We supply ready-built racing craft to pilots, clubs and race schools. They need a camera-piloted quadcopter with five-inch propellers that flies straight from the box. It flies outdoor heats on grass and gravel, strikes gates and lands hard, in dust and dry weather from 0 to 35 °C. Pilots behind must be able to see its tail. Many owners also carry a small action camera on top. Propellers are changed at the trackside with one spanner, and broken units are replaced by the owner.

It must take what pilots already own:
- battery packs of four cells, 14.8 V, 1300 mAh, 72 × 34 × 31 mm, 148 g, with an XT60 connector
- control boards with M3 holes on a 30.5 mm square
- motors with four M3 holes on 16 and 19 mm circles
- propellers for a 5 mm shaft
- M12 × 0.5 lenses and SMA aerials.

Video is sent at 5.8 GHz and must be settable to 25 mW where the rules ask for it.

The maker is a general light-engineering firm. It casts, moulds, prints, machines and welds, forms sheet and tube, cuts soft goods and assembles electronics. Outside suppliers cover plating, heat treatment, gears, springs, optics and cells.

| Target or limit | Value |
|---|---|
| Yearly volume | 1,000 |
| Motor to motor, diagonally | 214 mm |
| Height, standing, aerial fitted | 170 mm at most |
| Flying mass with pack, without action camera | 370 g |
| Pull of each rotor, full throttle | 12 N |
| Action camera on top | 120 g |
| Race heat on one pack | 2 minutes |
| Pilot's camera, set by hand | level to at least 40° up |
| Push on the lens at either end of tilt | 50 N |

The designer's answer:

**1. What the numbers ask**

The pack takes 148 g of the 370 g, which leaves 222 g for the craft. Four motors that can each pull 12 N weigh about 30 g apiece, so 120 g is gone before there is a frame. Mass is the hardest target.

The load cases are:
- 12 N up at each motor, 107 mm from the centre
- 50 N on the lens at the ends of tilt
- ground and gate strikes, which I can't put a number to.

**2. An X with the pack underneath**

The motors stand 214 / √2 = 151 mm apart. Propellers of 127 mm leave 24 mm between discs.

The pack could ride on top. The top plate is only about 80 mm long, so a 72 mm pack would leave no room for the action camera and aerials. It hangs below instead, between two foam pads, on a 4 mm skid. A 20 mm strap passes round the main plate's waist and lies sunk in the skid's underside. Hard landings fall on the skid, and a pierced pack burns, so it is solid. Pockets in its underside would save about 6 g, but a 1.5 mm floor over them has only 1.5² / 4², or a seventh, of the full sheet's bending strength. Drop tests on gravel must still prove the skid.

**3. One plate for all four arms**

Separate arms could be replaced singly. They would need a clamp plate of about 60 × 60 × 2 mm, or 10 g, plus screws. I use one 4 mm plate with arms 12.6 to 14.6 mm wide. Its two windows lie between the arms' lines.

The weakest section runs through a stack hole, 85.4 mm from the motor. The moment is 12 × 85.4 = 1,025 N mm. The width there is 18.4 mm, less the 6.7 mm countersink. That gives 1,025 / (11.7 × 4² / 6) = 33 MPa.

The plates are phenolic laminate. It insulates under open solder pads and lets the radio through, where carbon fibre laminate does neither. The price is stiffness. At 7 GPa an arm bends about 2.4 mm under 12 N over its free 67 mm. With some 40 g at its end it rings near 56 Hz.

**4. Motors that drive the propellers directly**

A reducer would add mass and parts to break. An outrunner on the propeller's own shaft needs none.

- **Torque:** the propeller asks an estimated 0.12 N m at 28,000 rpm. The winding gives 2,300 rpm/V, or 0.0042 N m/A, so this takes 29 A. It is rated 0.07 N m steady and 0.14 N m peak. Full throttle is therefore for bursts only.
- **Magnetics:** 12 teeth, 22 mm across, face 14 magnets over a 0.25 mm gap. Fourteen sheets of 0.35 mm make the stack.
- **Rotor:** a 28 mm steel ring closes the magnets' field and is pressed on a 7075 aluminium bell. Claws on the bell space the magnets.
- **Bearings:** two 4 × 9 × 4 mm bearings sit in the aluminium base. The shaft is pressed in the upper one. A screw and washer under the lower one catch it after 0.1 mm if that press slips.
- **Nuts:** clockwise rotors have left-hand threads and black nuts, the others right-hand threads and silver nuts. Propeller drag then tightens both. All four are 8 mm across flats.

**5. Propellers**

They are polycarbonate, with three blades. A blade of about 1 g, centred 29 mm out, pulls 0.001 × 2,932² × 0.029 = 250 N at full speed. The root therefore thickens and flares into the 14 mm hub. Strength is to be proved by a spin test.

**6. A cage that carries the camera**

Two 2 mm cheeks stand 27.5 mm apart, with tabs in the main and top plates. Four aluminium posts take the screws. The boards are 36 mm square and wider than this gap, so each cheek is an arch over them.

A servo could tilt the camera, but it is set only between flights. An M2 screw on each side is both pivot and clamp. A peg on each side of the case runs in a curved slot and stops the tilt at 0 and 45°.

With 50 N at the lens front, 27 mm from the pivot, each peg takes 50 × 27 / 6.5 / 2 = 104 N. Its bending stress is 104 × 0.9 / 6.28 = 15 MPa, or 30 MPa if one peg bears alone. ABS yields near 40 MPa, but the peg's root and the wall behind it are still to be tested.

**7. Boards, leads and aerials**

The speed controller is clamped 4.4 mm above the plate. The flight controller floats above it in silicone grommets, which keep rotor vibration from its sensor. A lamp board crosses the tail.

- Power: 14 AWG leads to the XT60, tied to the speed controller's tab.
- Motors: three 20 AWG leads along each arm, under a tie.
- Signals: the leads to camera, transmitter, receiver and lamps have spare length folded over the flight controller, so the cage can be opened and the camera tilted.
- Video aerial: on an SMA socket at the rear of the top plate, above the propellers.

At full throttle the pack gives about 4 × 29 = 116 A. The XT60 carries 60 A steadily and 180 A for seconds.

**8. Making**

- Main plate, guards, cheeks, top plate, skid: routed from sheet. Tab roots get round reliefs for the cutter.
- Posts: milled 6061, alike on both faces, so one form serves left and right.
- Motor bases, bells, rings, shafts: turned. Bases and bells are then milled, and shafts are hardened and ground.
- Stator sheets, grip pads: stamped.
- Deck pad, tag plates, aerial elements: laser-cut.
- Propellers, camera case and back, aerial cap: moulded, because their shapes repeat a thousand times a year or more.
- Three boards: etched, populated and reflowed.
- Bought: bearings, magnets, winding wire, screws, lens, sensor, radio modules, connectors, pack, strap.

**9. Assembly and service**

1. Seat the upper bearings in the motor bases and bond the wound stators on. Build and balance the rotors. Press each into its upper bearing with the inner ring supported, then add the lower bearing, washer and screw.
2. Screw motors and guards to the arms with the same M3 × 10 screws.
3. Lock the stack screws to the plate. Fit the speed controller, solder its leads and tie them down.
4. Add the flight controller and plug in its leads while it lies open.
5. Join cheeks, lamps, camera and front posts. Plug in, stand the cage in its slots, and add the rear posts.
6. Fit the radio modules to the top plate, plug in and close it. Screw on the aerial.
7. Check the directions of rotation, then fit propellers, pack, skid and strap.

Four screws open the top. A propeller needs one nut.

**10. Check against the brief**

| Target | Verdict |
|---|---|
| 1,000 a year | not shown: the hours for 4,000 wound and balanced motors a year have to be worked out |
| 214 mm diagonal | met: 2 × 107 |
| Height 170 mm | met: about 165 mm |
| 370 g | missed: about 484 g (148 pack + 336 craft, leads not counted). Pack and motors take 268 g, so the other 216 g would have to come down to 102 g. I know no cheap way; question to the buyer, once the leads are weighed in: may it fly at that mass? Smaller motors alone can't save 114 g of their 120 g. |
| 12 N a rotor | to be tested |
| 120 g on top | lift is enough if 12 N is reached: 48 N against 5.9 N weight; its strap isn't in the model yet, and its hold is to be tested |
| 2-minute heat | to be tested: 80% of the pack allows 31 A on average |
| Tilt to 40° | met: 0 to 45° |
| 50 N on the lens | to be tested; the pegs work at 15 to 30 MPa |
| Packs, motors, propellers, lenses, aerials | met: 34 × 31 mm inside strap and pads, XT60, motor holes on 16 and 19 mm, 5 mm shaft, M12 × 0.5 mount, SMA socket |
| Boards | met on the 30.5 mm square; a flight controller with plain M3 holes goes on undamped, as the grommets need 4 mm holes, and must be test-flown so |
| 25 mW video setting | met: the bought transmitter covers 25 to 200 mW |
| Propeller change with one spanner | met: 8 mm |
| Gate strikes | to be tested on arms, cage and lens |
| Broken units replaced by the owner | open: motors and speed controller are soldered in; question to the buyer: can owners solder? |
| Flies straight from the box | not shown: the boards' settings and a test flight have to be laid down |
| Tail seen from behind; dust; 0 to 35 °C | to be tested |

Weak spots that stay open:
- The arms' sections would suit carbon laminate better. If their ringing spoils the flight control, the plate's material is the first change.
- The field in the stator alternates at 28,000 / 60 × 7 = 3,267 Hz. Sheet of 0.35 mm runs warmer there than thinner sheet would, and must give way to it if the motors overheat.
- The centre of mass lies an estimated 4.6 mm behind the motors' centre. Sliding the pack 5 mm forward on the skid brings it to about 3 mm.
- With the camera level, the lens stands about 16 mm ahead of the cheeks' edge at its own height. The cheeks have to reach further forward there, yet stay clear of the propellers: level with the lens front, the blade tips pass within about 1 mm of the cheeks' outer faces in plan, and only some 3 mm below the lens's axis.
- A broken arm costs a whole main plate.
- The pack has no fuse. The radio stops the motors, and pulling the XT60 cuts the power, but a lead shorted in a crash can burn first. Either a fuse that bears bursts of 116 A is found, or the buyer must be asked whether the craft may go without.

I hold back release until the gravel drops, the propellers' spin test and the tests in the table are passed, the open points are settled and the buyer has accepted the mass. If the buyer holds to 370 g, it has to be worked out where 114 g and the leads' mass can be saved; the model doesn't have that saving.

design.py (build123d, millimetres) builds the pieces and their assembly, and ends with product, the parts list, where each made piece names the folder of its shop programs. Its other words: bodies: what moves as one, the first standing still; joins: how the copies of a body hold; joints: a tree, each at 0 in the pose drawn; stops: copies that meet at the end of a range; cables: drawn only; order: each copy with the way it comes from, and how far; show: about six seconds of the product at work; yearly: how many are made in a year; spec: the ratings, loads, sizes and flows of such a product; drives: what moves each axis; tools: tool points with their payload; balances: it walks, flies, swims or balances. Part 1 of 2:

FILE: design.py
"""Five-inch FPV racing quadcopter on a 214 mm X frame. The nose points to -y, the craft's left side to +x."""
import math

from build123d import *


ARM_REACH = 107
ARM_ANGLES = (-45, -135, 135, 45)  # front left, front right, rear right, rear left
MAIN_T, GUARD_T, TOP_T, CHEEK_T, SKID_T, PAD_T = 4, 2.5, 2, 2, 4, 2
BATTERY_W, BATTERY_H, BATTERY_L, BATTERY_FRONT = 34, 31, 72, -28  # four cells of 1300 mAh
BATTERY_Y = BATTERY_FRONT + BATTERY_L / 2
DECK = SKID_T + PAD_T + BATTERY_H + PAD_T + MAIN_T  # top face of the main plate
M3_CLEAR, M2_CLEAR, M3_CORE = 3.2, 2.2, 2.5
NOSE = [(0, 45.5, 20), (7, 44.5, 6), (23, 33.5, 10)]
WAIST = (22.5, 12, 12)
TAIL_NOTCH_W, TAIL_NOTCH_Y, TAIL_NOTCH_R = 8, 40, 2
ARM_END = [(-15, 6.3, 14), (-5, 13.3, 9), (4, 13, 10), (16, 7, 4), (17, 2.7, 1), (11.5, 3.4, 1.5)]
GUARD_EDGE = [(-11, 11.5, 3), (-6, 17, 6), (3, 17, 10), (19, 11.3, 7), (24.5, 0, 16)]
GUARD_WINDOW = (14.2, 5, 10)  # place along the arm, length, width
MOTOR_HOLES = [(d / 2 * math.cos(math.radians(a)), d / 2 * math.sin(math.radians(a)))
               for d, a in ((16, 45), (19, 135), (16, 225), (19, 315))]  # 16 x 19 M3 motor face
SHAFT_CLEAR = 9.5  # room for the shaft screw
STACK_PITCH = 30.5  # standard board pattern
STACK_HOLES = [(x * STACK_PITCH / 2, y * STACK_PITCH / 2) for x in (1, -1) for y in (-1, 1)]
# Windows under the boards, between the arms' lines, so that the plies run whole from motor to motor
PLATE_WINDOW_W, PLATE_WINDOW_APEX, PLATE_WINDOW_ENDS, POCKET_R = 19, 9, (-24, 30), 2.5
STRAP_W, STRAP_T, STRAP_PLAY = 20, 1.2, 0.35
STRAP_SLOT = (24, 2.6)
STRAP_X = BATTERY_W / 2 + STRAP_T / 2
SKID_EDGE = [(13, 44.5, 2), (15, 38.5, 3), (22, 36.5, 3), (23.5, 30, 4)]  # about the battery's middle
COUNTERSINK_D = 6.72  # the stack screws lie flush over the battery
GRIP_PAD_W, GRIP_PAD_FRONT, GRIP_PAD_REAR = BATTERY_W - 0.5, BATTERY_FRONT - 1, 38  # it covers the rims of the post screws' heads
GRIP_PAD_NOTCH = [(GRIP_PAD_W / 2 - depth, y, 1) for depth, y in ((0, 18.5), (3.5, 17), (3.5, 13.5), (0, 12))]  # for the stack screws' key

# Cage. Heights count from the main plate; s runs rearward along the sloping top plate
ROOF_Z, ROOF_SLOPE = 39.2, 15
CHEEK_GAP = 27.5
CHEEK_X = (CHEEK_GAP + CHEEK_T) / 2
TAB_PLAY, TAB_RELIEF = 0.2, 1.8  # round reliefs at the tabs' roots
FOOT_TAB_Y, FOOT_TAB_L, FOOT_TAB_H = 29.5, 3, 3.5
ROOF_TABS_S, ROOF_TAB_L = (-11.5, 22), 5
HORN_S, CHEEK_END_S = -33, 37.5
CHEEK_FRONT = [(-33, 0, 0), (-35, 14, 8), (-34, 18, 6), (-36.5, 30, 1.5), (-46.5, 35.3, 2), (-49.5, 41, 2), (-39, 49.6, 2)]
CHEEK_REAR = [(35.5, 7, 4), (33, 0, 0)]
CHEEK_WINDOW = (20, 22, 5)  # half length, height, corner radius
GILLS = [(-37.3, 36, 4), (-35.2, 38.3, 5), (-32.8, 40.2, 5.5)]  # y, z, length
GILL_W, GILL_ANGLE = 1.3, -52
CHEEK_SLOT = (5, -9.5, 22, 2)  # s, depth under the roof, length, width
POST_T, POST_W, POST_Y, POST_BOSS_D, POST_CHAMFER = 5, 6.5, 25, 9, 0.7
POST_X = CHEEK_GAP / 2 + CHEEK_T + POST_T / 2
PIVOT_Z, REAR_KNEE_Z, PIVOT_SINK_D, PIVOT_SINK, WAVE_WASHER_T = 27, 23, 5.5, 1.5, 0.5
RELIEF_DEPTH, RELIEF_FROM, FRONT_RELIEF_TO, REAR_RELIEF_TO = 1, 9, 36, 23
FOOT_DRILL, FOOT_TAP, HEAD_DRILL, HEAD_TAP = 8, 7, 6, 5
ROOF_EDGE = [(7.5, -28, 2), (9.5, -35.3, 2), (19.8, -38, 2.5), (24, -17, 3), (20.3, -12, 4), (20.3, 17, 8), (23.5, 28, 3), (14.5, 40, 4), (0, 42.5, 20)]
DECK_PAD_EDGE = [(7, -28, 3), (9, -28.8, 3), (19, -28.8, 1.5), (12, -21, 5), (20, -15, 3), (20, 19.5, 2), (14, 22.5, 4)]
ROOF_WINDOWS = [(6, -17.4, 11.2, 6.2), (7.4, 0.8, 8.8, 10.5), (-8.4, 2.9, 4.7, 6.8), (7.4, 16.3, 8.8, 6)]  # x, s, width, length
WINDOW_R = 1.6
ROOF_SLOTS = [(0, -8.3, 18, 2.8, 0), (17.2, 5.8, 17.5, 2.2, 90), (-17.2, 5.8, 17.5, 2.2, 90), (12, 9.8, 4.5, 2.2, 90), (-12, 9.8, 4.5, 2.2, 90)]  # x, s, length, width, angle
AERIAL_S = 32.3
EAR_SLOTS = [(18.7, -28.7, 4.2, 2.2, 78), (-18.7, -28.7, 4.2, 2.2, 102), *((x, s, 3, 1.8, 90) for x in (-12, 0) for s in (AERIAL_S, 37.2))]
HORN_RELIEF = (4.6, 2)
SMA_X, SMA_S, SMA_HOLE = 8, 35, 6.5

# Motor, 2205 with 12 slots and 14 poles. Heights count from the arm
MOTOR_D, RING_BORE, RING_Z, RING_H = 28, 26, 7, 7
FOOT_D, FOOT_H, LIP_D, LIP_BORE, LIP_TOP, NOTCH_TOP, SPOKES, SPOKE_W = 24, 2.4, 27.6, 26, 6.6, 4.3, 8, 2.5
FLOOR_T, SHOULDER_D, TUBE_TOP, TUBE_LAND_D = 3.7, 12, 13.5, 7.8
FLOOR_SLOT_W, FLOOR_SLOT_R, FLOOR_SLOT_ARC, FLOOR_SLOT_ANGLES = 4.6, 8.5, 22, (-90, 0, 90)
BEARING_BORE, BEARING_D, BEARING_W, INNER_RING_D = 4, 9, 4, 5.6  # 684
BEARING_PRESS, JOURNAL_PLAY = 0.005, 0.01  # a light press in the base and on the shaft's neck (k5); the journal under it slides (g5)
BEARING_SEAT_D, SHAFT_NECK_D, JOURNAL_D = BEARING_D - BEARING_PRESS, BEARING_BORE + BEARING_PRESS, BEARING_BORE - JOURNAL_PLAY
BEARING_Z = (1.5, TUBE_TOP - BEARING_W)
GLUE_GAP, LEAD_IN = 0.04, 0.2
STATOR_D, STATOR_BORE, STATOR_Z, TEETH = 22, 10.6, 7.7, 12
LAMINATION_T, LAMINATIONS = 0.35, 14
YOKE_R, TOOTH_W, TIP_R, SLOT_MOUTH = 6.4, 1.7, 10.3, 1.3
STATOR_H = LAMINATION_T * LAMINATIONS
STATOR_FLAT = 5.05  # from the axis; it lines up the sheets and clocks the stator on its tube
COAT_T, COAT_FROM = 0.15, 6.1  # epoxy insulation of teeth and slots
COIL_FROM, COIL_TO, COIL_SIDE, COIL_END, TAIL_D = 6.9, 9.7, (0.8, 1.4), 1.2, 0.9
MAGNETS, MAGNET_BORE, MAGNET_W, MAGNET_H, MAGNET_PLAY = 14, 22.5, 4, 5, 0.06
SPIGOT_H, CLAW_H, RING_PRESS, BELL_BORE, BELL_CEILING = 1.2, 1.2, 0.06, 24, 16.8  # the spigot's claws space the magnets
BELL_Z = RING_Z + RING_H
MAGNET_Z = BELL_Z - SPIGOT_H - MAGNET_H
PUTTY_BORE, PUTTY_H, PUTTY_ARC = 23, 0.7, 24
RIM_H, BELL_TOP_D, BELL_TOP, SEAT_D, SEAT_Z = 0.6, 25.2, 18, 13, 18.8
VENTS, VENT_Z, VENT_H, VENT_CUTTER_D, VENT_R = 8, 14.8, 2.5, 10, 15.4  # square vent ends
SHAFT_D, SHAFT_PRESS, SHAFT_TOP, SHAFT_BORE = 5, 0.03, 32.5, 2.05  # the bore is the core hole of M2.5
THREAD_Z, THREAD_RELIEF_D, THREAD_RELIEF_W, SHAFT_SCREW_D, SHAFT_SCREW_PITCH, SHAFT_TAP = 25.6, 3.9, 1.6, 2.5, 0.45, 5.5
FLANGE_D, FLANGE_T, WASHER_T, END_PLAY, GRIND_RELIEF = 7.5, 1, 0.5, 0.1, 0.8
SHAFT_FOOT = BEARING_Z[0] - END_PLAY
TAG_PLATE_FROM, TAG_PLATE_TO, TAG_PLATE_W, TAG_PLATE_T, TAG_PITCH, TAG_T = 7.5, 18, 10, 1, 3.3, 0.4
TAG_FROM, TAG_HEAD_L = 12, 3
TAG_Z = FLOOR_T + TAG_PLATE_T
LEAD_D, TIE_R, TIE_W, TIE_T, TIE_SPAN = 2, 47.5, 2.5, 0.9, 14.8

# Propeller, 5 x 4.5 inch. Rows: radius, leading edge (y, z), trailing edge (y, z), thickness
HUB_D, HUB_H, HUB_BORE, HUB_DRAFT, BLADES = 14, 8, 5.1, 0.6, 3
HUB_POCKET_D, HUB_POCKET_R, HUB_POCKET_DEPTH = 2, 4.6, 5.5
GATE_RECESS_D, GATE_RECESS = 6.5, 0.5  # keeps the gate's scar off the seat
# The root flares into the hub and lies in the line of the blade's pull; the tip curls up
BLADE = [(5, 4.7, 5.6, -4.9, 2.1, 5.8), (7, 4.1, 6.1, -4.9, 1.9, 4.9), (8.5, 3.8, 6.8, -4.6, 1.5, 3.9), (10.5, 4, 7.7, -4.3, 1.1, 3.3),
         (13.5, 5.2, 9, -4.5, 0.7, 2.7), (18, 6.4, 9.7, -5.7, 0.5, 2.1), (25, 6.9, 9.3, -7, 0.5, 1.7), (32, 6.5, 8.4, -6.8, 1.1, 1.4),
         (40, 5.9, 7.3, -5.8, 2.1, 1.2), (48, 5, 6.2, -4.6, 2.7, 1.05), (55, 4.1, 5.3, -3.5, 3, 1), (59.5, 2.9, 4.7, -2.9, 3.2, 1),
         (62, 1.1, 4.4, -2.7, 3.6, 1), (63.4, -1.2, 4.5, -2.6, 4.3, 0.8)]
BLADE_CAMBER = 0.04
# Control points: share of the chord, share of the thickness, added thickness. The mould fills a tip of 1 and a trailing edge of 0.5
AEROFOIL = [(0, 0, 0.2), (0.02, 0.85, 0), (0.25, 1.5, -0.15), (0.8, 0.5, 0.6), (1, 0, 0.5)]
BLADE_ANGLES = (186, 218, 229, 137)
NUT_FLANGE_D, NUT_H, NUT_RING_D, NUT_RING_SINK = 11.4, 5.2, 6.2, 0.3

# Camera. z runs along the lens from the pivot
CAMERA_TILT, CAMERA_TILT_MAX = 30, 45
CASE_W, CASE_R, CASE_WALL, CASE_REAR, CASE_BREAK, CASE_DRAFT = 26, 2.5, 1.5, -5, 1, 1
CONE_TOP, SNOUT_D, SNOUT_TOP, LENS_THREAD, LENS_PITCH = 12, 15.5, 16, 12, 0.5  # M12 x 0.5 lens mount
LENS_SEAT = SNOUT_TOP - CONE_TOP + CASE_WALL
LUG_W, LUG_DEPTH, INSERT_D, INSERT_L = 6, 4, 3, 3
CASE_SCREW_XY, CASE_BOSS_D, CASE_PILOT_D, CASE_PILOT_TOP = 9.6, 4.6, 1.35, 2.2
SENSOR_Z, SENSOR_T, SENSOR_W = -3.8, 1, 22.4
LENS_REAR, BACK_FOCUS = 9, 5
BACK_T, BACK_POST_D, BACK_HOLE_D, BACK_WINDOW, BACK_WINDOW_Y = 1.5, 3.8, 1.9, (8, 4.5), 5
STOP_D, STOP_R, STOP_ANGLE, STOP_PLAY = 4, 6.5, 15, 0.2  # tilt stop behind the front post
LOCK_RING_H, LENS_D, LENS_HEAD_Z, LENS_TOP = 2.5, 14, 22, 27

# Antenna
STEM_D, STEM_STRAIGHT, STEM_BEND_R, STEM_BEND, STEM_LENGTH = 4.1, 20, 40, 11, 51.5
SMA_D, SMA_PITCH, SMA_AF, SMA_NUT_H, SMA_PLUG_Z, SMA_PLUG_TOP, SLEEVE_END = 6.35, 0.706, 8, 1.8, 3.2, 12, 4  # SMA, 1/4-36
CAP_CORNER, CAP_WAIST, CAP_LOBE_R, CAP_DENT_R, CAP_H, CAP_EDGE_R, CAP_DRAFT, CAP_TURN = 13.8, 11, 6, 14, 8, 1.6, 2, 8
CAP_WALL, CAP_LIP, CAP_LIP_H, CAP_FLOOR, CAP_PLAY = 1.1, 0.95, 1.2, 1.8, 0.15
DISH_D, DISH_RIM_D, DISH_DEPTH, NECK_D, NECK_H, NECK_BLEND = 12.5, 32, 2, 6.6, 6, 1
SHIELD_D, INSULATOR_D, CORE_D = 3.58, 2.98, 0.92  # RG402
ELEMENT_D, ELEMENT_HUB_D, ELEMENT_ARM_W, ELEMENT_T, ELEMENT_Z = 16.5, 6, 1.5, 0.3, (4.5, 11)

# Boards and power
BOARD_T, BOARD_W, BOARD_R = 1.6, 36, 2.5
ESC_TAB_W, ESC_TAB_Y, BATTERY_PAD, PHASE_PAD_X, PHASE_PAD_Y = 23.5, 33, (8, 24), 16.1, (2, 6, 10)
LEAD_TIE_X, LEAD_TIE_Y, LEAD_TIE_HOLE_D, TIED_LEAD_X = 8.6, 29.8, 2.8, 5.2  # grips the battery leads
BATTERY_HOLE_D, PHASE_HOLE_D = 3.75, 1.75
USB_Y = -5
FC_SOCKETS = {"camera": (0, -14), "transmitter": (-6, 14), "receiver": (5, 14), "lamps": (-11, 7)}
LAMP_SOCKET_X, SOCKET_H, POWER_LEAD_D, SIGNAL_LEAD_D = -8.5, 2.9, 3.4, 0.8
FRAME_NUT_H, SPACER_D, SPACER_H, STANDOFF_AF, STANDOFF_H = 2.4, 5.5, 2, 5, 4
DAMPER_D, DAMPER_NECK_D, DAMPER_H, DAMPER_SQUEEZE = 6, 4, 1, 0.2  # M3 grommet; the height of a flange as fitted
ESC_Z = FRAME_NUT_H + SPACER_H
FC_Z = ESC_Z + BOARD_T + STANDOFF_H + DAMPER_H
LAMP_Y, LAMP_Z, LAMP_H, LAMP_TAB_H, LAMP_PITCH = 31.5, 16, 10, 4, 7.5
LAMP_W = CHEEK_GAP - TAB_PLAY
LOOP_R, LOOP_Z = 2.9, (18.5, 24.5)  # the signal leads' spare length lies folded over the flight controller
VTX_SIZE, VTX_S = (22, 26, 5), 5
RECEIVER_SIZE, RECEIVER_S = (20, 11, 3.5), 24
AERIAL_D, AERIAL_BEND_R, AERIAL_L = 0.8, 2.5, 31
XT60_W, XT60_H, XT60_L, XT60_SOCKET = 15.7, 8.2, 16, 7.5  # XT60 pair
XT60_AT, XT60_DROOP, XT60_PITCH = (2.5, 62, -5), 28, 7.2
CUP_D, CUP_L, LEAD_SLEEVE_L, LEAD_SLEEVE_T, LEAD_SLEEVE_LEAN = (5.2, 4), 5, 13, 0.3, 1.4
BATTERY_LOOP_R = 12.3  # the pack's own leads, plugged in
BALANCE_AT, BALANCE_PITCH, BALANCE_LEAD_D = (22, 67, -5.5), 2.5, 1.5

ON_FLOOR = (Align.CENTER, Align.CENTER, Align.MIN)
HANGING = (Align.CENTER, Align.CENTER, Align.MAX)
SIN, COS = math.sin(math.radians(ROOF_SLOPE)), math.cos(math.radians(ROOF_SLOPE))


def roof_point(s, n):
    """(y, z) of a point s along the top plate and n above its upper face."""
    return s * COS + n * SIN, ROOF_Z - s * SIN + n * COS


def roof_s(y, z):
    return y * COS - (z - ROOF_Z) * SIN


def turned(x, y, angle):
    c, s = math.cos(math.radians(angle)), math.sin(math.radians(angle))
    return x * c - y * s, x * s + y * c


FRONT_SCREW_S, REAR_SCREW_S = roof_s(-POST_Y, PIVOT_Z), roof_s(POST_Y, REAR_KNEE_Z)
POST_HOLES = [(x * POST_X, y * POST_Y) for x in (1, -1) for y in (-1, 1)]
ROOF_HOLES = [(x * POST_X, s) for s in (FRONT_SCREW_S, REAR_SCREW_S) for x in (1, -1)]


def outline(corners, plane=Plane.XY):
    """A face through corners (x, y, radius)."""
    area = sum(a[0] * b[1] - b[0] * a[1] for a, b in zip(corners, corners[1:] + corners[:1]))
    corners = corners if area > 0 else corners[::-1]
    with BuildSketch(plane) as sketch:
        with BuildLine():
            FilletPolyline(*[c[:2] for c in corners], radius=[c[2] for c in corners], close=True)
        make_face()
    return sketch.sketch


def both_sides(corners):
    return corners + [(-x, y, r) for x, y, r in reversed(corners) if x]


def both_edges(corners):
    return corners + [(x, -y, r) for x, y, r in reversed(corners) if y]


def section(points):
    """Half section (radius, z) of a turned piece."""
    with BuildSketch(Plane.XZ) as sketch:
        Polygon(*points, align=None)
    return sketch.sketch


def slots(rows):
    with BuildSketch() as sketch:
        for x, y, length, width, angle in rows:
            with Locations((x, y)):
                SlotOverall(length, width, rotation=angle)
    return sketch.sketch


# ---------------------------------------------------------------- frame

def plate_window(end):
    half, apex = PLATE_WINDOW_W / 2, math.copysign(PLATE_WINDOW_APEX, end)
    return outline([(x, y, POCKET_R) for x, y in ((0, apex), (half, apex + math.copysign(half, end)), (half, end), (-half, end), (-half, apex + math.copysign(half, end)))])


def make_main_plate():
    arm = [(*turned(ARM_REACH + u, v, 45), r) for u, v, r in both_edges(ARM_END)]
    with BuildPart() as plate:
        extrude(outline(both_sides(both_edges(NOSE + arm + [WAIST]))), MAIN_T)
        with BuildSketch():
            with PolarLocations(ARM_REACH, len(ARM_ANGLES), start_angle=45):
                Circle(SHAFT_CLEAR / 2)
                with Locations(*MOTOR_HOLES):
                    Circle(M3_CLEAR / 2)
            with Locations(*STACK_HOLES, *POST_HOLES):
                Circle(M3_CLEAR / 2)
            with GridLocations(2 * CHEEK_X, 2 * FOOT_TAB_Y, 2, 2):
                SlotOverall(FOOT_TAB_L + CHEEK_T + TAB_PLAY, CHEEK_T + TAB_PLAY, rotation=90)
            with Locations((0, TAIL_NOTCH_Y)):
                RectangleRounded(TAIL_NOTCH_W, 2 * TAIL_NOTCH_W, TAIL_NOTCH_R, align=(Align.CENTER, Align.MIN))
        extrude(amount=MAIN_T, mode=Mode.SUBTRACT)
        for end in PLATE_WINDOW_ENDS:
            extrude(plate_window(end), MAIN_T, mode=Mode.SUBTRACT)
        with Locations(*STACK_HOLES):
            Cone(COUNTERSINK_D / 2, 0, COUNTERSINK_D / 2, align=ON_FLOOR, mode=Mode.SUBTRACT)
    return plate.part


def make_motor_guard():
    place, length, width = GUARD_WINDOW
    with BuildPart() as guard:
        extrude(outline(both_edges(GUARD_EDGE)), GUARD_T)
        with BuildSketch():
            Circle(SHAFT_CLEAR / 2)
            with Locations(*MOTOR_HOLES):
                Circle(M3_CLEAR / 2)
            with Locations((place, 0)):
                RectangleRounded(length, width, WINDOW_R)
        extrude(amount=GUARD_T, mode=Mode.SUBTRACT)
    return guard.part


def make_skid():
    """Solid under the battery, which it guards from stones."""
    with BuildPart() as skid:
        extrude(outline([(x, BATTERY_Y + y, r) for x, y, r in both_sides(both_edges(SKID_EDGE))]), SKID_T)
        with BuildSketch():
            with GridLocations(2 * STRAP_X, 0, 2, 1):
                SlotOverall(*STRAP_SLOT, rotation=90)
        extrude(amount=SKID_T, mode=Mode.SUBTRACT)
        # the strap lies sunk in the underside
        with BuildSketch():
            RectangleRounded(2 * STRAP_X + STRAP_SLOT[1], STRAP_SLOT[0], STRAP_SLOT[1] / 2)
        extrude(amount=STRAP_T, mode=Mode.SUBTRACT)
    return skid.part


def grip_pad_corners():
    return both_sides([(GRIP_PAD_W / 2, GRIP_PAD_REAR, 3), *both_edges(GRIP_PAD_NOTCH), (GRIP_PAD_W / 2, GRIP_PAD_FRONT, 3)])


def make_grip_pad():
    with BuildPart() as pad:
        extrude(outline(grip_pad_corners()), PAD_T)
    return pad.part


def make_cheek():
    """Lies flat: x is the craft's y, y its height."""
    half, height, radius = CHEEK_WINDOW
    roof_tabs = [(*roof_point(s + way * ROOF_TAB_L / 2, n), 0) for s in ROOF_TABS_S
                 for way, n in ((-1, -TOP_T), (-1, -TAB_PLAY), (1, -TAB_PLAY), (1, -TOP_T))]
    foot_tab = lambda y: [(y + way * FOOT_TAB_L / 2, z, 0) for way, z in ((1, 0), (1, -FOOT_TAB_H), (-1, -FOOT_TAB_H), (-1, 0))]
    corners = [*CHEEK_FRONT, (*roof_point(HORN_S, 0), 0.5), (*roof_point(HORN_S, -TOP_T), 0), *roof_tabs,
               (*roof_point(CHEEK_END_S, -TOP_T), 1), *CHEEK_REAR, *foot_tab(FOOT_TAB_Y),
               (half, 0, 0), (half, height, radius), (-half, height, radius), (-half, 0, 0), *foot_tab(-FOOT_TAB_Y)]
    reliefs = [roof_point(HORN_S + TAB_RELIEF / 2, -TOP_T),
               *(roof_point(s + way * (ROOF_TAB_L + TAB_RELIEF) / 2, -TOP_T) for s in ROOF_TABS_S for way in (1, -1)),
               *((y * FOOT_TAB_Y + way * (FOOT_TAB_L + TAB_RELIEF) / 2, 0) for y in (1, -1) for way in (1, -1))]
    s, n, length, width = CHEEK_SLOT
    lamp_slot, level, play = BOARD_T + TAB_PLAY, 90 - STOP_ANGLE, math.degrees(STOP_PLAY / STOP_R)
    with BuildPart() as cheek:
        extrude(outline(corners), CHEEK_T)
        with BuildSketch():
            with Locations(*reliefs):
                Circle(TAB_RELIEF / 2)
            with Locations((-POST_Y, PIVOT_Z)):
                Circle(M2_CLEAR / 2)
            SlotArc(Edge.make_circle(STOP_R, Plane((-POST_Y, PIVOT_Z, 0)), level - CAMERA_TILT_MAX + play, level - play), STOP_D + 2 * STOP_PLAY)
        extrude(amount=CHEEK_T, mode=Mode.SUBTRACT)
        extrude(slots([*((y, z, long, GILL_W, GILL_ANGLE) for y, z, long in GILLS),
                       (*roof_point(s, n), length, width, -ROOF_SLOPE),
                       (LAMP_Y + BOARD_T / 2, LAMP_Z, LAMP_TAB_H + lamp_slot, lamp_slot, 90)]), CHEEK_T, mode=Mode.SUBTRACT)
    return cheek.part


def post_head(y, knee):
    """Middle of a post's sloping top, with the post standing on the origin."""
    top_y, top_z = roof_point(roof_s(y, knee), -TOP_T)
    return top_y - y, top_z


def post_outline(y, knee):
    """Upright to the knee, then square to the top plate."""
    (top_x, top_y), half = post_head(y, knee), POST_W / 2
    mitre = half * math.tan(math.radians(ROOF_SLOPE / 2))
    return outline([(half, 0, 0), (half, knee - mitre, 12), (top_x + half * COS, top_y - half * SIN, 0),
                    (top_x - half * COS, top_y + half * SIN, 0), (-half, knee + mitre, 12), (-half, 0, 0)])


def post(y, knee, relief_to, pivot):
    """Lies flat like the cheek, its thickness even about z = 0, so that it serves on either side."""
    top_x, top_y = post_head(y, knee)
    with BuildPart() as piece:
        extrude(post_outline(y, knee), POST_T / 2, both=True)
        flanks = piece.faces().filter_by(Plane.XY).edges().filter_by(lambda e: abs((e % 0.5).Y) > 0.5)
        chamfer(flanks, POST_CHAMFER)
        with BuildSketch(Plane.YZ):
            Polygon((RELIEF_FROM, POST_T / 2), (RELIEF_FROM + RELIEF_DEPTH, POST_T / 2 - RELIEF_DEPTH),
                    (relief_to - RELIEF_DEPTH, POST_T / 2 - RELIEF_DEPTH), (relief_to, POST_T / 2), align=None)
            mirror(about=Plane.XZ)
        extrude(amount=2 * POST_W, both=True, mode=Mode.SUBTRACT)
        if pivot:
            with Locations((0, knee)):
                Cylinder(POST_BOSS_D / 2, POST_T)
                Hole(M2_CLEAR / 2)
                with Locations((0, 0, POST_T / 2), (0, 0, PIVOT_SINK - POST_T / 2)):
                    Cylinder(PIVOT_SINK_D / 2, PIVOT_SINK, align=HANGING, mode=Mode.SUBTRACT)
        for origin, way, drill, tap in (((0, 0, 0), (0, 1, 0), FOOT_DRILL, FOOT_TAP), ((top_x, top_y, 0), (-SIN, -COS, 0), HEAD_DRILL, HEAD_TAP)):
            with Locations(Plane(origin, z_dir=way)):
                Cylinder(M3_CORE / 2, drill, align=ON_FLOOR, mode=Mode.SUBTRACT)
                Cylinder(3 / 2, tap, align=ON_FLOOR, mode=Mode.SUBTRACT)
    return piece.part


def make_front_post():
    return post(-POST_Y, PIVOT_Z, FRONT_RELIEF_TO, True)


def make_rear_post():
    return post(POST_Y, REAR_KNEE_Z, REAR_RELIEF_TO, False)


def roof_openings():
    """The windows and slots that top plate and deck pad share."""
    with BuildSketch() as sketch:
        for x, s, width, length in ROOF_WINDOWS:
            with Locations((x, s)):
                RectangleRounded(width, length, WINDOW_R)
        for x, s, length, width, angle in ROOF_SLOTS:
            with Locations((x, s)):
                SlotOverall(length, width, rotation=angle)
    return sketch.sketch


def make_top_plate():
    slot = CHEEK_T + TAB_PLAY
    with BuildPart() as plate:
        extrude(outline(both_sides(ROOF_EDGE)), TOP_T)
        extrude(roof_openings(), TOP_T, mode=Mode.SUBTRACT)
        extrude(slots(EAR_SLOTS), TOP_T, mode=Mode.SUBTRACT)
        with BuildSketch():
            with Locations(*ROOF_HOLES):
                Circle(M3_CLEAR / 2)
            with Locations((SMA_X, SMA_S)):
                Circle(SMA_HOLE / 2)
            with GridLocations(2 * CHEEK_X, 0, 2, 1):
                with Locations(*((0, s) for s in ROOF_TABS_S)):
                    SlotOverall(ROOF_TAB_L + slot, slot, rotation=90)
                with Locations((0, HORN_S - TAB_PLAY)):
                    SlotOverall(*HORN_RELIEF)
                    Rectangle(slot, 8, align=(Align.CENTER, Align.MAX))
        extrude(amount=TOP_T, mode=Mode.SUBTRACT)
    return plate.part


def make_deck_pad():
    with BuildPart() as pad:
        extrude(outline(both_sides(DECK_PAD_EDGE)), PAD_T)
        extrude(roof_openings(), PAD_T, mode=Mode.SUBTRACT)
    return pad.part


# ---------------------------------------------------------------- motor

def base_notch():
    """The openings under the base's lip, between the spokes."""
    with BuildSketch() as sketch:
        Circle(MOTOR_D / 2 + 4)
        Circle(FOOT_D / 2, mode=Mode.SUBTRACT)
        with PolarLocations(MOTOR_D / 2, SPOKES):
            Rectangle(MOTOR_D / 2, SPOKE_W, mode=Mode.SUBTRACT)
        fillet(sketch.vertices().filter_by(lambda v: math.hypot(v.X, v.Y) < LIP_D / 2), 1.25)
    return sketch.sketch


def floor_slots():
    with BuildSketch() as sketch:
        for angle in FLOOR_SLOT_ANGLES:
            SlotArc(Edge.make_circle(FLOOR_SLOT_R, Plane.XY, angle - FLOOR_SLOT_ARC / 2, angle + FLOOR_SLOT_ARC / 2), FLOOR_SLOT_W)
    return sketch.sketch


def make_motor_base():
    seat, land, tube = BEARING_SEAT_D / 2, TUBE_LAND_D / 2, (STATOR_BORE - GLUE_GAP) / 2
    lower, upper = BEARING_Z[0] + BEARING_W, BEARING_Z[1]
    with BuildPart() as base:
        revolve(section([(seat + LEAD_IN, 0), (FOOT_D / 2, 0), (FOOT_D / 2, FOOT_H), (LIP_D / 2, FOOT_H), (LIP_D / 2, LIP_TOP - 0.3),
                         (LIP_D / 2 - 0.3, LIP_TOP), (LIP_BORE / 2, LIP_TOP), (LIP_BORE / 2, FLOOR_T), (SHOULDER_D / 2, FLOOR_T),
                         (SHOULDER_D / 2, STATOR_Z), (tube, STATOR_Z), (tube, TUBE_TOP - LEAD_IN), (tube - LEAD_IN, TUBE_TOP),
                         (seat + LEAD_IN, TUBE_TOP), (seat, TUBE_TOP - LEAD_IN), (seat, upper), (land, upper), (land, lower),
                         (seat, lower), (seat, LEAD_IN)]), Axis.Z)
        extrude(base_notch(), NOTCH_TOP, mode=Mode.SUBTRACT)
        with Locations((-LIP_BORE / 2, 0, FLOOR_T)):
            Box(6, TAG_PLATE_W + TAB_PLAY, LIP_TOP, align=ON_FLOOR, mode=Mode.SUBTRACT)
        with Locations((STATOR_FLAT, 0, STATOR_Z)):
            Box(1, STATOR_BORE, TUBE_TOP, align=(Align.MIN, Align.CENTER, Align.MIN), mode=Mode.SUBTRACT)
        with BuildSketch():
            with Locations(*MOTOR_HOLES):
                Circle(3 / 2)
        extrude(amount=FLOOR_T, mode=Mode.SUBTRACT)
        extrude(floor_slots(), FLOOR_T, dir=(0, 0, 1), mode=Mode.SUBTRACT)
    return base.part


def stator_slots(coat=0):
    """Corners (x, y, radius) of each slot; with a coat, of the room that it leaves."""
    flank = lambda r: turned(math.sqrt(r ** 2 - (TOOTH_W / 2 + coat) ** 2), -TOOTH_W / 2 - coat, 180 / TEETH)
    mouth = SLOT_MOUTH / 2 - coat
    slot = both_edges([(*flank(YOKE_R + coat), 0.3 - coat), (*flank(TIP_R - coat), 0.3 - coat), (TIP_R + 0.2 - coat, mouth, 0.2 + coat), (STATOR_D / 2 + 0.8, mouth, 0.2)])
    return [[(*turned(x, y, (k + 0.5) * 360 / TEETH), r) for x, y, r in slot] for k in range(TEETH)]


def make_lamination():
    with BuildPart() as sheet:
        with BuildSketch():
            Circle(STATOR_D / 2)
            Circle(STATOR_BORE / 2, mode=Mode.SUBTRACT)
            with Locations((STATOR_FLAT + GLUE_GAP / 2, 0)):
                Rectangle(1, STATOR_BORE / 2, align=(Align.MIN, Align.CENTER))
        extrude(amount=LAMINATION_T)
        for slot in stator_slots():
            extrude(outline(slot), LAMINATION_T, mode=Mode.SUBTRACT)
    return sheet.part


def make_stator_coat():
    """Epoxy on the stack's ends and in its slots; bore, seat and pole faces are masked"""
    with BuildPart() as coat:
        with BuildSketch(Plane.XY.offset(-COAT_T)):
            Circle(STATOR_D / 2)
            Circle(COAT_FROM, mode=Mode.SUBTRACT)
            for slot in stator_slots(COAT_T):
                add(outline(slot), mode=Mode.SUBTRACT)
        extrude(amount=STATOR_H + 2 * COAT_T)
        extrude(make_lamination().faces().sort_by(Axis.Z)[0], STATOR_H, dir=(0, 0, 1), mode=Mode.SUBTRACT)
    return coat.part


def make_winding():
    """Twelve coils of enamelled wire, their link ring, and three tails that end on the tags outside the stator"""
    tooth_w, tooth_h = TOOTH_W + 2 * COAT_T, STATOR_H + 2 * COAT_T
    under, middle, tail_z = STATOR_Z - COAT_T - COIL_END, STATOR_Z + STATOR_H / 2, TAG_Z + TAG_T + TAIL_D / 2
    with BuildPart() as coil:
        for radius, side in zip((COIL_FROM, COIL_TO), COIL_SIDE):
            with BuildSketch(Plane.YZ.offset(radius)):
                with Locations((0, middle)):
                    RectangleRounded(tooth_w + 2 * side, tooth_h + 2 * COIL_END, 1.2)
        loft()
        with Locations((COIL_TO, 0, middle)):
            Box(STATOR_D / 2, tooth_w, tooth_h, mode=Mode.SUBTRACT)
    with BuildPart() as winding:
        with PolarLocations(0, TEETH):
            add(coil.part)
        with BuildSketch(Plane.XY.offset(under - 0.7)):
            Circle(COIL_TO - 0.3)
            Circle(COIL_TO - 1.5, mode=Mode.SUBTRACT)
        extrude(amount=1)
        with BuildSketch(Plane.YZ.offset(TAG_HEAD_L - TAG_PLATE_TO)):
            with Locations(*((k * TAG_PITCH, tail_z) for k in (-1, 0, 1))):
                Circle(TAIL_D / 2)
        extrude(amount=TAG_PLATE_TO - TAG_HEAD_L - TAG_PLATE_FROM)
    return winding.part


def make_tag_plate():
    with BuildPart() as plate:
        with BuildSketch():
            with Locations((-(TAG_PLATE_FROM + TAG_PLATE_TO) / 2, 0)):
                RectangleRounded(TAG_PLATE_TO - TAG_PLATE_FROM, TAG_PLATE_W, 1)
        extrude(amount=TAG_PLATE_T)
    return plate.part


def make_solder_tag():
    with BuildPart() as tag:
        with Locations((-TAG_FROM, 0)):
            Box(TAG_PLATE_TO - TAG_FROM, 2, TAG_T, align=(Align.MAX, Align.CENTER, Align.MIN))
        with Locations((-TAG_PLATE_TO, 0)):
            Box(TAG_HEAD_L, 2.4, 2, align=(Align.MIN, Align.CENTER, Align.MIN))
        fillet(tag.edges().group_by(Axis.Z)[-1], 0.8)
    return tag.part


def make_bell():
    spigot, bore, rim, mouth = (RING_BORE + RING_PRESS) / 2, SHAFT_D / 2, MOTOR_D / 2, BELL_Z - SPIGOT_H - CLAW_H
    with BuildPart() as bell:
        revolve(section([(bore + LEAD_IN, BELL_CEILING), (BELL_BORE / 2, BELL_CEILING), (BELL_BORE / 2, mouth), (spigot - LEAD_IN, mouth),
                         (spigot, mouth + LEAD_IN), (spigot, BELL_Z), (rim, BELL_Z), (rim, BELL_Z + RIM_H), (BELL_TOP_D / 2 + 0.4, BELL_TOP - 0.4),
                         (BELL_TOP_D / 2, BELL_TOP), (SEAT_D / 2 + 0.8, BELL_TOP), (SEAT_D / 2, SEAT_Z), (bore, SEAT_Z), (bore, BELL_CEILING + LEAD_IN)]), Axis.Z)
        with BuildSketch(Plane.XY.offset(VENT_Z)):
            with PolarLocations(VENT_R, VENTS):
                Circle(VENT_CUTTER_D / 2)
        extrude(amount=VENT_H, mode=Mode.SUBTRACT)
        with BuildSketch(Plane.XY.offset(mouth)):
            with PolarLocations(BELL_BORE / 2, MAGNETS):
                Rectangle(MOTOR_D - BELL_BORE, MAGNET_W + MAGNET_PLAY)
        extrude(amount=CLAW_H, mode=Mode.SUBTRACT)
    return bell.part


def make_rotor_ring():
    with BuildPart() as ring:
        with BuildSketch():
            Circle(MOTOR_D / 2)
            Circle(RING_BORE / 2, mode=Mode.SUBTRACT)
        extrude(amount=RING_H)
        chamfer(ring.edges().filter_by(GeomType.CIRCLE).group_by(Axis.Z)[-1], LEAD_IN)
    return ring.part


def make_magnet():
    with BuildPart() as magnet:
        with BuildSketch():
            Circle((RING_BORE - GLUE_GAP) / 2)
            Circle(MAGNET_BORE / 2, mode=Mode.SUBTRACT)
            Rectangle(RING_BORE, MAGNET_W, align=(Align.MIN, Align.CENTER), mode=Mode.INTERSECT)
        extrude(amount=MAGNET_H)
    return magnet.part


def make_balance_putty():
    """One of a rotor's two dabs. The balancing machine gives their angles; on a true rotor they lie opposite"""
    with BuildPart() as dab:
        revolve(section([(PUTTY_BORE / 2, 0), (PUTTY_BORE / 2, -PUTTY_H), (RING_BORE / 2, -PUTTY_H), (RING_BORE / 2, 0)]), Axis.Z, PUTTY_ARC)
    return dab.part


def make_shaft():
    """The nut clamps propeller and bell on its flange. M5; the two hands of thread have one shape."""
    bore, journal, collar, stem, relief = SHAFT_BORE / 2, JOURNAL_D / 2, INNER_RING_D / 2, SHAFT_D / 2, THREAD_RELIEF_D / 2
    seat, neck = stem + SHAFT_PRESS / 2, SHAFT_NECK_D / 2
    with BuildPart() as shaft:
        revolve(section([(bore, SHAFT_FOOT), (journal - 0.15, SHAFT_FOOT), (journal, SHAFT_FOOT + 0.15), (journal, BEARING_Z[1] - LEAD_IN),
                         (neck, BEARING_Z[1]), (neck, TUBE_TOP - GRIND_RELIEF),
                         (journal - 0.15, TUBE_TOP - GRIND_RELIEF), (journal - 0.15, TUBE_TOP), (collar, TUBE_TOP), (collar, BELL_CEILING - FLANGE_T),
                         (FLANGE_D / 2, BELL_CEILING - FLANGE_T), (FLANGE_D / 2, BELL_CEILING), (seat, BELL_CEILING), (seat, SEAT_Z - 0.3), (stem, SEAT_Z),
                         (stem, THREAD_Z - THREAD_RELIEF_W), (relief, THREAD_Z - THREAD_RELIEF_W), (relief, THREAD_Z), (stem, THREAD_Z),
                         (stem, SHAFT_TOP - 0.5), (stem - 0.5, SHAFT_TOP), (bore, SHAFT_TOP)]), Axis.Z)
        with Locations((0, 0, SHAFT_FOOT)):
            Cylinder(SHAFT_SCREW_D / 2, SHAFT_TAP, align=ON_FLOOR, mode=Mode.SUBTRACT)
    return shaft.part


def make_left_hand_shaft():
    return make_shaft()


def blade_line(row, side):
    """Control points from leading to trailing edge: side 1 the upper face, -1 the lower, 0 the camber line."""
    radius, y0, z0, y1, z1, thick = row
    chord, points = math.hypot(y1 - y0, z1 - z0), []
    for t, swell, land in AEROFOIL:
        depth = (thick * swell + land) * chord / (y0 - y1)
        points.append((radius, y0 + (y1 - y0) * t, z0 + (z1 - z0) * t + 6 * BLADE_CAMBER * chord * t * (1 - t) + side * depth / 2))
    return points


def blade_section(row):
    upper, lower = blade_line(row, 1), blade_line(row, -1)
    return Face(Wire([Edge.make_bezier(*upper), Edge.make_line(upper[-1], lower[-1]), Edge.make_bezier(*lower[::-1]), Edge.make_line(lower[0], upper[0])]))


def propeller_blank():
    """Hub and blades without the bore, which is drilled through the central gate."""
    lean = math.tan(math.radians(HUB_DRAFT))
    with BuildPart() as blade:
        loft([blade_section(row) for row in BLADE])
    with BuildPart() as blank:
        Cone(HUB_D / 2, HUB_D / 2 - HUB_H * lean, HUB_H, align=ON_FLOOR)
        with PolarLocations(0, BLADES):
            add(blade.part)
        Cone(GATE_RECESS_D / 2, GATE_RECESS_D / 2 - GATE_RECESS, GATE_RECESS, align=ON_FLOOR, mode=Mode.SUBTRACT)
        with Locations((0, 0, HUB_H)), PolarLocations(HUB_POCKET_R, BLADES, start_angle=60):
            Cone(HUB_POCKET_D / 2 - 2 * HUB_POCKET_DEPTH * lean, HUB_POCKET_D / 2, HUB_POCKET_DEPTH, align=HANGING, mode=Mode.SUBTRACT)
    return blank.part


def make_propeller_ccw():
    with BuildPart() as propeller:
        add(propeller_blank())
        Cylinder(HUB_BORE / 2, HUB_H, align=ON_FLOOR, mode=Mode.SUBTRACT)
    return propeller.part


def make_propeller_cw():
    with BuildPart() as propeller:
        add(make_propeller_ccw())
        mirror(about=Plane.XZ, mode=Mode.REPLACE)
    return propeller.part


# ---------------------------------------------------------------- camera

def camera_form(wall):
    """The case's box and pyramid; with a wall, the room inside them."""
    lean = 2 * (CASE_BREAK - CASE_REAR) * math.tan(math.radians(CASE_DRAFT))
    top = SNOUT_D + 0.4 - 2 * wall
    with BuildPart() as form:
        for z, width, radius in ((CASE_REAR, CASE_W - 2 * wall, CASE_R - wall), (CASE_BREAK - wall / 4, CASE_W - lean - 2 * wall, CASE_R - wall),
                                 (CONE_TOP - wall, top + wall / 2, top / 2 - 0.05)):
            with BuildSketch(Plane.XY.offset(z)):
                RectangleRounded(width, width, radius)
        loft(ruled=True)
    return form.part


def camera_shell():
    """The case without its inserts' holes and lens thread."""
    lug_x, boss_z, lug_top = CHEEK_GAP / 2, SENSOR_Z + SENSOR_T, STOP_R + STOP_D / 2 + 0.5
    with BuildPart() as room:
        add(camera_form(CASE_WALL))
        with BuildSketch(Plane.XY.offset(boss_z)):
            with GridLocations(2 * CASE_SCREW_XY + 2, 2 * CASE_SCREW_XY + 2, 2, 2):
                RectangleRounded(CASE_BOSS_D + 2, CASE_BOSS_D + 2, CASE_BOSS_D / 2)
            with GridLocations(2 * lug_x, 0, 2, 1):
                RectangleRounded(2 * LUG_DEPTH, LUG_W, 1)
        extrude(amount=CONE_TOP, taper=-CASE_DRAFT, mode=Mode.SUBTRACT)
    with BuildPart() as case:
        add(camera_form(0))
        with Locations((0, 0, CONE_TOP)):
            Cone(SNOUT_D / 2 + 0.1, SNOUT_D / 2, SNOUT_TOP - CONE_TOP, align=ON_FLOOR)
        extrude(outline([(-LUG_W / 2 - 0.2, CASE_REAR, 0), (lug_top + 0.2, CASE_REAR, 0), (lug_top, CASE_BREAK, 2), (0, LUG_W / 2 + 0.3, 2),
                         (-LUG_W / 2, LUG_W / 2, 2.5)], Plane.YZ), lug_x, both=True)
        with Locations((0, *turned(STOP_R, 0, -STOP_ANGLE))):
            Cylinder(STOP_D / 2, CHEEK_GAP + 2 * (CHEEK_T - TAB_PLAY), rotation=(0, 90, 0))
        add(room.part, mode=Mode.SUBTRACT)
        with Locations((0, 0, SNOUT_TOP)):
            Cone(LENS_THREAD / 2 - 0.35, LENS_THREAD / 2 - 0.45, LENS_SEAT, align=HANGING, mode=Mode.SUBTRACT)
        with Locations((0, 0, boss_z)), GridLocations(2 * CASE_SCREW_XY, 2 * CASE_SCREW_XY, 2, 2):
            Cone(CASE_PILOT_D / 2 + 0.05, CASE_PILOT_D / 2 - 0.05, CASE_PILOT_TOP - boss_z, align=ON_FLOOR, mode=Mode.SUBTRACT)
    return case.part


def make_camera_case():
    with BuildPart() as case:
        add(camera_shell())
        with Locations((0, 0, SNOUT_TOP)):
            Cylinder(LENS_THREAD / 2, LENS_SEAT, align=HANGING, mode=Mode.SUBTRACT)
        Cylinder(INSERT_D / 2, CHEEK_GAP, rotation=(0, 90, 0), mode=Mode.SUBTRACT)
    return case.part


def make_camera_back():
    with BuildPart() as back:
        with BuildSketch(Plane.XY.offset(CASE_REAR)):
            RectangleRounded(CASE_W, CASE_W, CASE_R)
        extrude(amount=-BACK_T, taper=2)
        with BuildSketch(Plane.XY.offset(CASE_REAR)):
            with GridLocations(2 * CASE_SCREW_XY - 0.4, 2 * CASE_SCREW_XY - 0.4, 2, 2):
                RectangleRounded(BACK_POST_D, BACK_POST_D, 1.2)
        extrude(amount=SENSOR_Z - CASE_REAR)
        with BuildSketch(Plane.XY.offset(SENSOR_Z)):
            with GridLocations(2 * CASE_SCREW_XY, 2 * CASE_SCREW_XY, 2, 2):
                Circle(BACK_HOLE_D / 2)
            with Locations((0, BACK_WINDOW_Y)):
                RectangleRounded(*BACK_WINDOW, 0.8)
        extrude(amount=CASE_REAR - BACK_T - SENSOR_Z, mode=Mode.SUBTRACT)
    return back.part


def make_sensor_module():
    with BuildPart() as module:
        with BuildSketch(Plane.XY.offset(SENSOR_Z)):
            RectangleRounded(SENSOR_W, SENSOR_W, 1.2)
            with GridLocations(2 * CASE_SCREW_XY, 2 * CASE_SCREW_XY, 2, 2):
                Circle(BACK_HOLE_D / 2, mode=Mode.SUBTRACT)
        extrude(amount=SENSOR_T)
        with Locations((0, 0, SENSOR_Z + SENSOR_T)):
            Box(11, 11, LENS_REAR - BACK_FOCUS - SENSOR_Z - SENSOR_T, align=ON_FLOOR)
        with Locations((0, BACK_WINDOW_Y, SENSOR_Z)):
            Box(BACK_WINDOW[0] - 0.6, BACK_WINDOW[1] - 0.6, 3.2, align=HANGING)
    return module.part


def make_lens():
    thread, head = LENS_THREAD / 2, LENS_D / 2
    with BuildPart() as lens:
        revolve(section([(0, LENS_REAR), (thread - 1, LENS_REAR), (thread, LENS_REAR + 1), (thread, LENS_HEAD_Z), (head - 0.4, LENS_HEAD_Z), (head, LENS_HEAD_Z + 0.4),
                         (head, LENS_TOP - 0.4), (head - 0.4, LENS_TOP), (head - 1.1, LENS_TOP), (head - 1.4, LENS_TOP - 0.9), (2, LENS_TOP - 0.5),
                         (1.7, LENS_TOP - 0.9), (0, LENS_TOP - 0.6)]), Axis.Z)
    return lens.part


def make_lock_ring():
    with BuildPart() as ring:
        with BuildSketch():
            Circle(SNOUT_D / 2)
            Circle(LENS_THREAD / 2, mode=Mode.SUBTRACT)
        extrude(amount=LOCK_RING_H)
        with BuildSketch(Plane.XY.offset(LOCK_RING_H / 2)):
            with PolarLocations(SNOUT_D / 2 + 0.4, 18):
                Circle(0.9)
        extrude(amount=LOCK_RING_H / 2, mode=Mode.SUBTRACT)
    return ring.part


# ---------------------------------------------------------------- antenna

def cap_outline(inset):
    """The four-lobed outline at the seam, moved in by inset."""
    slant = math.atan2(CAP_CORNER - CAP_WAIST, CAP_CORNER)
    corner, waist = CAP_CORNER - inset / (math.cos(slant) - math.sin(slant)), CAP_WAIST - inset / math.cos(slant)
    return [(*turned(x, y, 90 * k), r) for k in range(4) for x, y, r in ((waist, 0, CAP_DENT_R + inset), (corner, corner, CAP_LOBE_R - inset))]

def cap_form(inset, z0, z1, edge_r=0):
    """A drafted lobed body from z0 to z1, its far edge rounded."""
    lean = abs(z1 - z0) * math.tan(math.radians(CAP_DRAFT))
    with BuildPart() as form:
        loft([outline(cap_outline(inset), Plane.XY.offset(z0)), outline(cap_outline(inset + lean), Plane.XY.offset(z1))], ruled=True)
        if edge_r:
            fillet(form.edges().group_by(Axis.Z)[-1 if z1 > z0 else 0], edge_r)
    return form.part


def lid_form(inset):
    """The lobed body under a shallow dish, so that the lobes stand highest."""
    top = CAP_H + 0.5 - inset
    with BuildPart() as form:
        add(cap_form(inset, 0, top))
        with Locations((0, 0, top)):
            Cone(DISH_D / 2, DISH_RIM_D / 2, DISH_DEPTH, align=HANGING, mode=Mode.SUBTRACT)
        fillet(form.edges().filter_by(lambda e: min(v.Z for v in e.vertices()) > top - DISH_DEPTH + 0.1 and e.geom_type != GeomType.LINE), CAP_EDGE_R - inset)
    return form.part


def make_antenna_lid():
    with BuildPart() as lid:
        add(lid_form(0))
        add(lid_form(CAP_WALL), mode=Mode.SUBTRACT)
    return lid.part


def make_antenna_cup():
    wall = CAP_WALL + CAP_PLAY + CAP_LIP
    with BuildPart() as cup:
        add(cap_form(0, 0, -CAP_H, CAP_EDGE_R))
        add(cap_form(CAP_WALL + CAP_PLAY, 0, CAP_LIP_H))
        with Locations((0, 0, -CAP_H)):
            Cone(NECK_D / 2 - 0.1, NECK_D / 2 + 0.1, NECK_H, align=HANGING)
        fillet(cup.edges().filter_by(lambda e: e.is_closed).sort_by(Axis.Z)[-1], NECK_BLEND)
        add(cap_form(wall, CAP_LIP_H, CAP_FLOOR - CAP_H, 0.5), mode=Mode.SUBTRACT)
        with Locations((0, 0, CAP_FLOOR - CAP_H)):
            Cone(STEM_D / 2 + 0.06, STEM_D / 2 + CAP_PLAY, NECK_H + CAP_FLOOR, align=HANGING, mode=Mode.SUBTRACT)
    return cup.part


def antenna_element(conductor_d):
    """Four hooked arms. One element on the stem's shield, and one turned over on its core, make the circular polarisation"""
    with BuildPart() as element:
        with BuildSketch():
            Circle(ELEMENT_D / 2)
            Circle(ELEMENT_D / 2 - ELEMENT_ARM_W, mode=Mode.SUBTRACT)
            with PolarLocations(ELEMENT_D / 2, 4):
                with Locations((0, -ELEMENT_ARM_W / 2)):
                    Rectangle(6, 2.5, align=(Align.CENTER, Align.MAX), mode=Mode.SUBTRACT)
            with PolarLocations(ELEMENT_D / 4, 4):
                Rectangle(ELEMENT_D / 2 - 1, ELEMENT_ARM_W)
            Circle(ELEMENT_HUB_D / 2)
            Circle(conductor_d / 2 + 0.1, mode=Mode.SUBTRACT)
        extrude(amount=ELEMENT_T)
    return element.part


def make_shield_element():
    return antenna_element(SHIELD_D)


def make_core_element():
    return antenna_element(CORE_D)


def stem_path(last):
    """Centre line of the coaxial stem, which is bent a little rearward; last: its length after the bend."""
    with BuildLine(Plane.YZ) as path:
        rise = Line((0, SMA_PLUG_TOP), (0, STEM_STRAIGHT))
        bend = JernArc(rise @ 1, rise % 1, STEM_BEND_R, -STEM_BEND)
        Line(bend @ 1, bend @ 1 + (bend % 1) * last)
    return path.line


def make_antenna_stem():
    with BuildPart() as stem:
        with BuildSketch(Plane.XY.offset(SMA_PLUG_TOP)):
            Circle(STEM_D / 2)
        sweep(path=stem_path(STEM_LENGTH + CAP_FLOOR))
        with Locations(CAP_ON_STEM * Location((0, 0, CAP_FLOOR - CAP_H))):
            for d, top in ((SHIELD_D, ELEMENT_Z[0] + 1), (INSULATOR_D, ELEMENT_Z[1] - ELEMENT_T), (CORE_D, ELEMENT_Z[1] + 1)):
                Cylinder(d / 2, top - CAP_FLOOR, align=ON_FLOOR)
    return stem.part


def make_stem_sleeve():
    with BuildPart() as sleeve:
        with BuildSketch(Plane.XY.offset(SMA_PLUG_TOP)):
            Circle(STEM_D / 2 + 0.6)
            Circle(STEM_D / 2, mode=Mode.SUBTRACT)
        sweep(path=stem_path(SLEEVE_END))
        revolve(section([(STEM_D / 2 + 0.3, SMA_PLUG_TOP), (3.3, SMA_PLUG_TOP), (3.2, STEM_STRAIGHT - 1), (STEM_D / 2 + 0.3, STEM_STRAIGHT + 2)]), Axis.Z)
    return sleeve.part


def make_sma_plug():
    with BuildPart() as plug:
        with Locations((0, 0, SMA_PLUG_Z)):
            Cylinder(SMA_AF / 2 - 0.2, SMA_PLUG_TOP - SMA_PLUG_Z, align=ON_FLOOR)
        with BuildSketch(Plane.XY.offset(SMA_PLUG_TOP - 0.5)):
            RegularPolygon(SMA_AF / 2, 6, major_radius=False, rotation=20)
        extrude(amount=-5.5)
        revolve(section([(0, SMA_PLUG_Z), (SMA_AF / 2, SMA_PLUG_Z), (SMA_AF / 2, SMA_PLUG_TOP - 6), (SMA_AF / 2 + 1, SMA_PLUG_TOP - 5.4),
                         (SMA_AF / 2 + 1, SMA_PLUG_TOP - 1.1), (SMA_AF / 2 - 0.6, SMA_PLUG_TOP), (0, SMA_PLUG_TOP)]), Axis.Z, mode=Mode.INTERSECT)
        with Locations((0, 0, SMA_PLUG_Z)):
            Cylinder(SMA_D / 2, 5, align=ON_FLOOR, mode=Mode.SUBTRACT)
    return plug.part


def make_sma_socket():
    with BuildPart() as socket:
        with Locations((0, 0, -TOP_T)):
            Cylinder(SMA_D / 2, TOP_T + SMA_PLUG_Z + 5, align=ON_FLOOR)
            Cylinder(2.5, 6, align=HANGING)
        with BuildSketch(Plane.XY.offset(-TOP_T)):
            RegularPolygon(SMA_AF / 2, 6, major_radius=False)
        extrude(amount=-2)
    return socket.part


# ---------------------------------------------------------------- boards and power

def board_corners(tab):
    half = BOARD_W / 2
    rear = [(ESC_TAB_W / 2, half, 1), (ESC_TAB_W / 2, ESC_TAB_Y, 2)] if tab else []
    return both_sides([(half, -half, BOARD_R), (half, half, BOARD_R), *rear])


def stack_board(tab, hole_d):
    with BuildPart() as board:
        extrude(outline(board_corners(tab)), BOARD_T)
        with Locations(*STACK_HOLES):
            Hole(hole_d / 2)
    return board.part


def make_speed_controller():
    with BuildPart() as board:
        add(stack_board(True, M3_CLEAR))
        with Locations((LEAD_TIE_X, LEAD_TIE_Y), (-LEAD_TIE_X, LEAD_TIE_Y)):
            Hole(LEAD_TIE_HOLE_D / 2)
        with Locations((0, BATTERY_PAD[1])), GridLocations(2 * BATTERY_PAD[0], 0, 2, 1):
            Hole(BATTERY_HOLE_D / 2)
        for y in PHASE_PAD_Y:
            with GridLocations(2 * PHASE_PAD_X, 2 * y, 2, 2):
                Hole(PHASE_HOLE_D / 2)
    return board.part


def make_flight_controller():
    return stack_board(False, DAMPER_NECK_D)


def make_lamp_board():
    end = CHEEK_GAP / 2 + CHEEK_T
    with BuildPart() as board:
        extrude(outline(both_sides(both_edges([(LAMP_W / 2, LAMP_H / 2, 1), (LAMP_W / 2, LAMP_TAB_H / 2, 0.5), (end, LAMP_TAB_H / 2, 0.5)]))), BOARD_T)
    return board.part


def make_transmitter():
    width, length, height = VTX_SIZE
    with BuildPart() as module:
        Box(width - 3, length - 3, height - 2, align=HANGING)
        with Locations((0, 0, 2 - height)):
            Box(width, length, 1, align=HANGING)
        with Locations((0, -2, 1 - height)):
            Box(width - 6, length - 12, 1.5, align=HANGING)
        with Locations((FC_SOCKETS["transmitter"][0], length / 2 - 2.1, 1 - height)):
            Box(6, 4.2, 2.9, align=HANGING)
        with Locations((SMA_X, length / 2 - 2, 1 - height)):
            Box(3.5, 4, 3, align=HANGING)
    return module.part


def make_receiver():
    with BuildPart() as module:
        Box(*RECEIVER_SIZE, align=HANGING)
        fillet(module.edges().filter_by(Axis.X), 1.2)
    return module.part


def make_receiver_aerial():
    """Leaves the receiver's rear face and rises through the top plate."""
    rear, level = RECEIVER_S + RECEIVER_SIZE[1] / 2, -TOP_T - RECEIVER_SIZE[2] / 2
    with BuildPart() as aerial:
        with BuildLine(Plane.YZ):
            FilletPolyline((rear, level), (AERIAL_S, level), (AERIAL_S, AERIAL_L), radius=AERIAL_BEND_R)
        with BuildSketch(Plane((0, rear, level), z_dir=(0, 1, 0))):
            Circle(AERIAL_D / 2)
        sweep()
    return aerial.part


def make_battery():
    with BuildPart() as pack:
        Box(BATTERY_W, BATTERY_L, BATTERY_H, align=ON_FLOOR)
        fillet(pack.edges().filter_by(Axis.Y), 3)
        fillet(pack.faces().filter_by(Axis.Y).edges(), 2)
        with BuildSketch(Plane.XZ.offset(BATTERY_L / 2)):
            with Locations((0, BATTERY_H / 2)):
                RectangleRounded(BATTERY_W - 9, BATTERY_H - 7, 5)
        extrude(amount=-0.5, mode=Mode.SUBTRACT)
    return pack.part


def make_strap():
    """Round the main plate's waist, down beside the battery and through the skid."""
    waist, slot, under = WAIST[0] + STRAP_PLAY, STRAP_X - STRAP_T / 2, DECK - MAIN_T - 1
    loop = lambda t: both_sides([(slot + t, STRAP_T - t, 0.5 + t), (slot + t, SKID_T + PAD_T + BATTERY_H / 4, 10), (waist + t, under, 2 + t), (waist + t, DECK + t, 0.5 + t)])
    with BuildPart() as strap:
        extrude(outline(loop(STRAP_T), Plane.XZ), STRAP_W / 2, both=True)
        extrude(outline(loop(0), Plane.XZ), STRAP_W / 2, both=True, mode=Mode.SUBTRACT)
    return strap.part


def make_balance_plug():
    """JST XH, five ways"""
    with BuildPart() as plug:
        Box(4.1, 7.5, 5 * BALANCE_PITCH, align=(Align.CENTER, Align.MIN, Align.CENTER))
        Box(5.7, 1, 5 * BALANCE_PITCH + 2.3, align=(Align.CENTER, Align.MIN, Align.CENTER))
    return plug.part


def xt60_section(inset):
    w, h = XT60_W / 2 - inset, XT60_H / 2 - inset
    return outline(both_edges([(-w, h, 0.5), (w - 2.4, h, 0.5), (w, h - 2.4, 0.5)]))
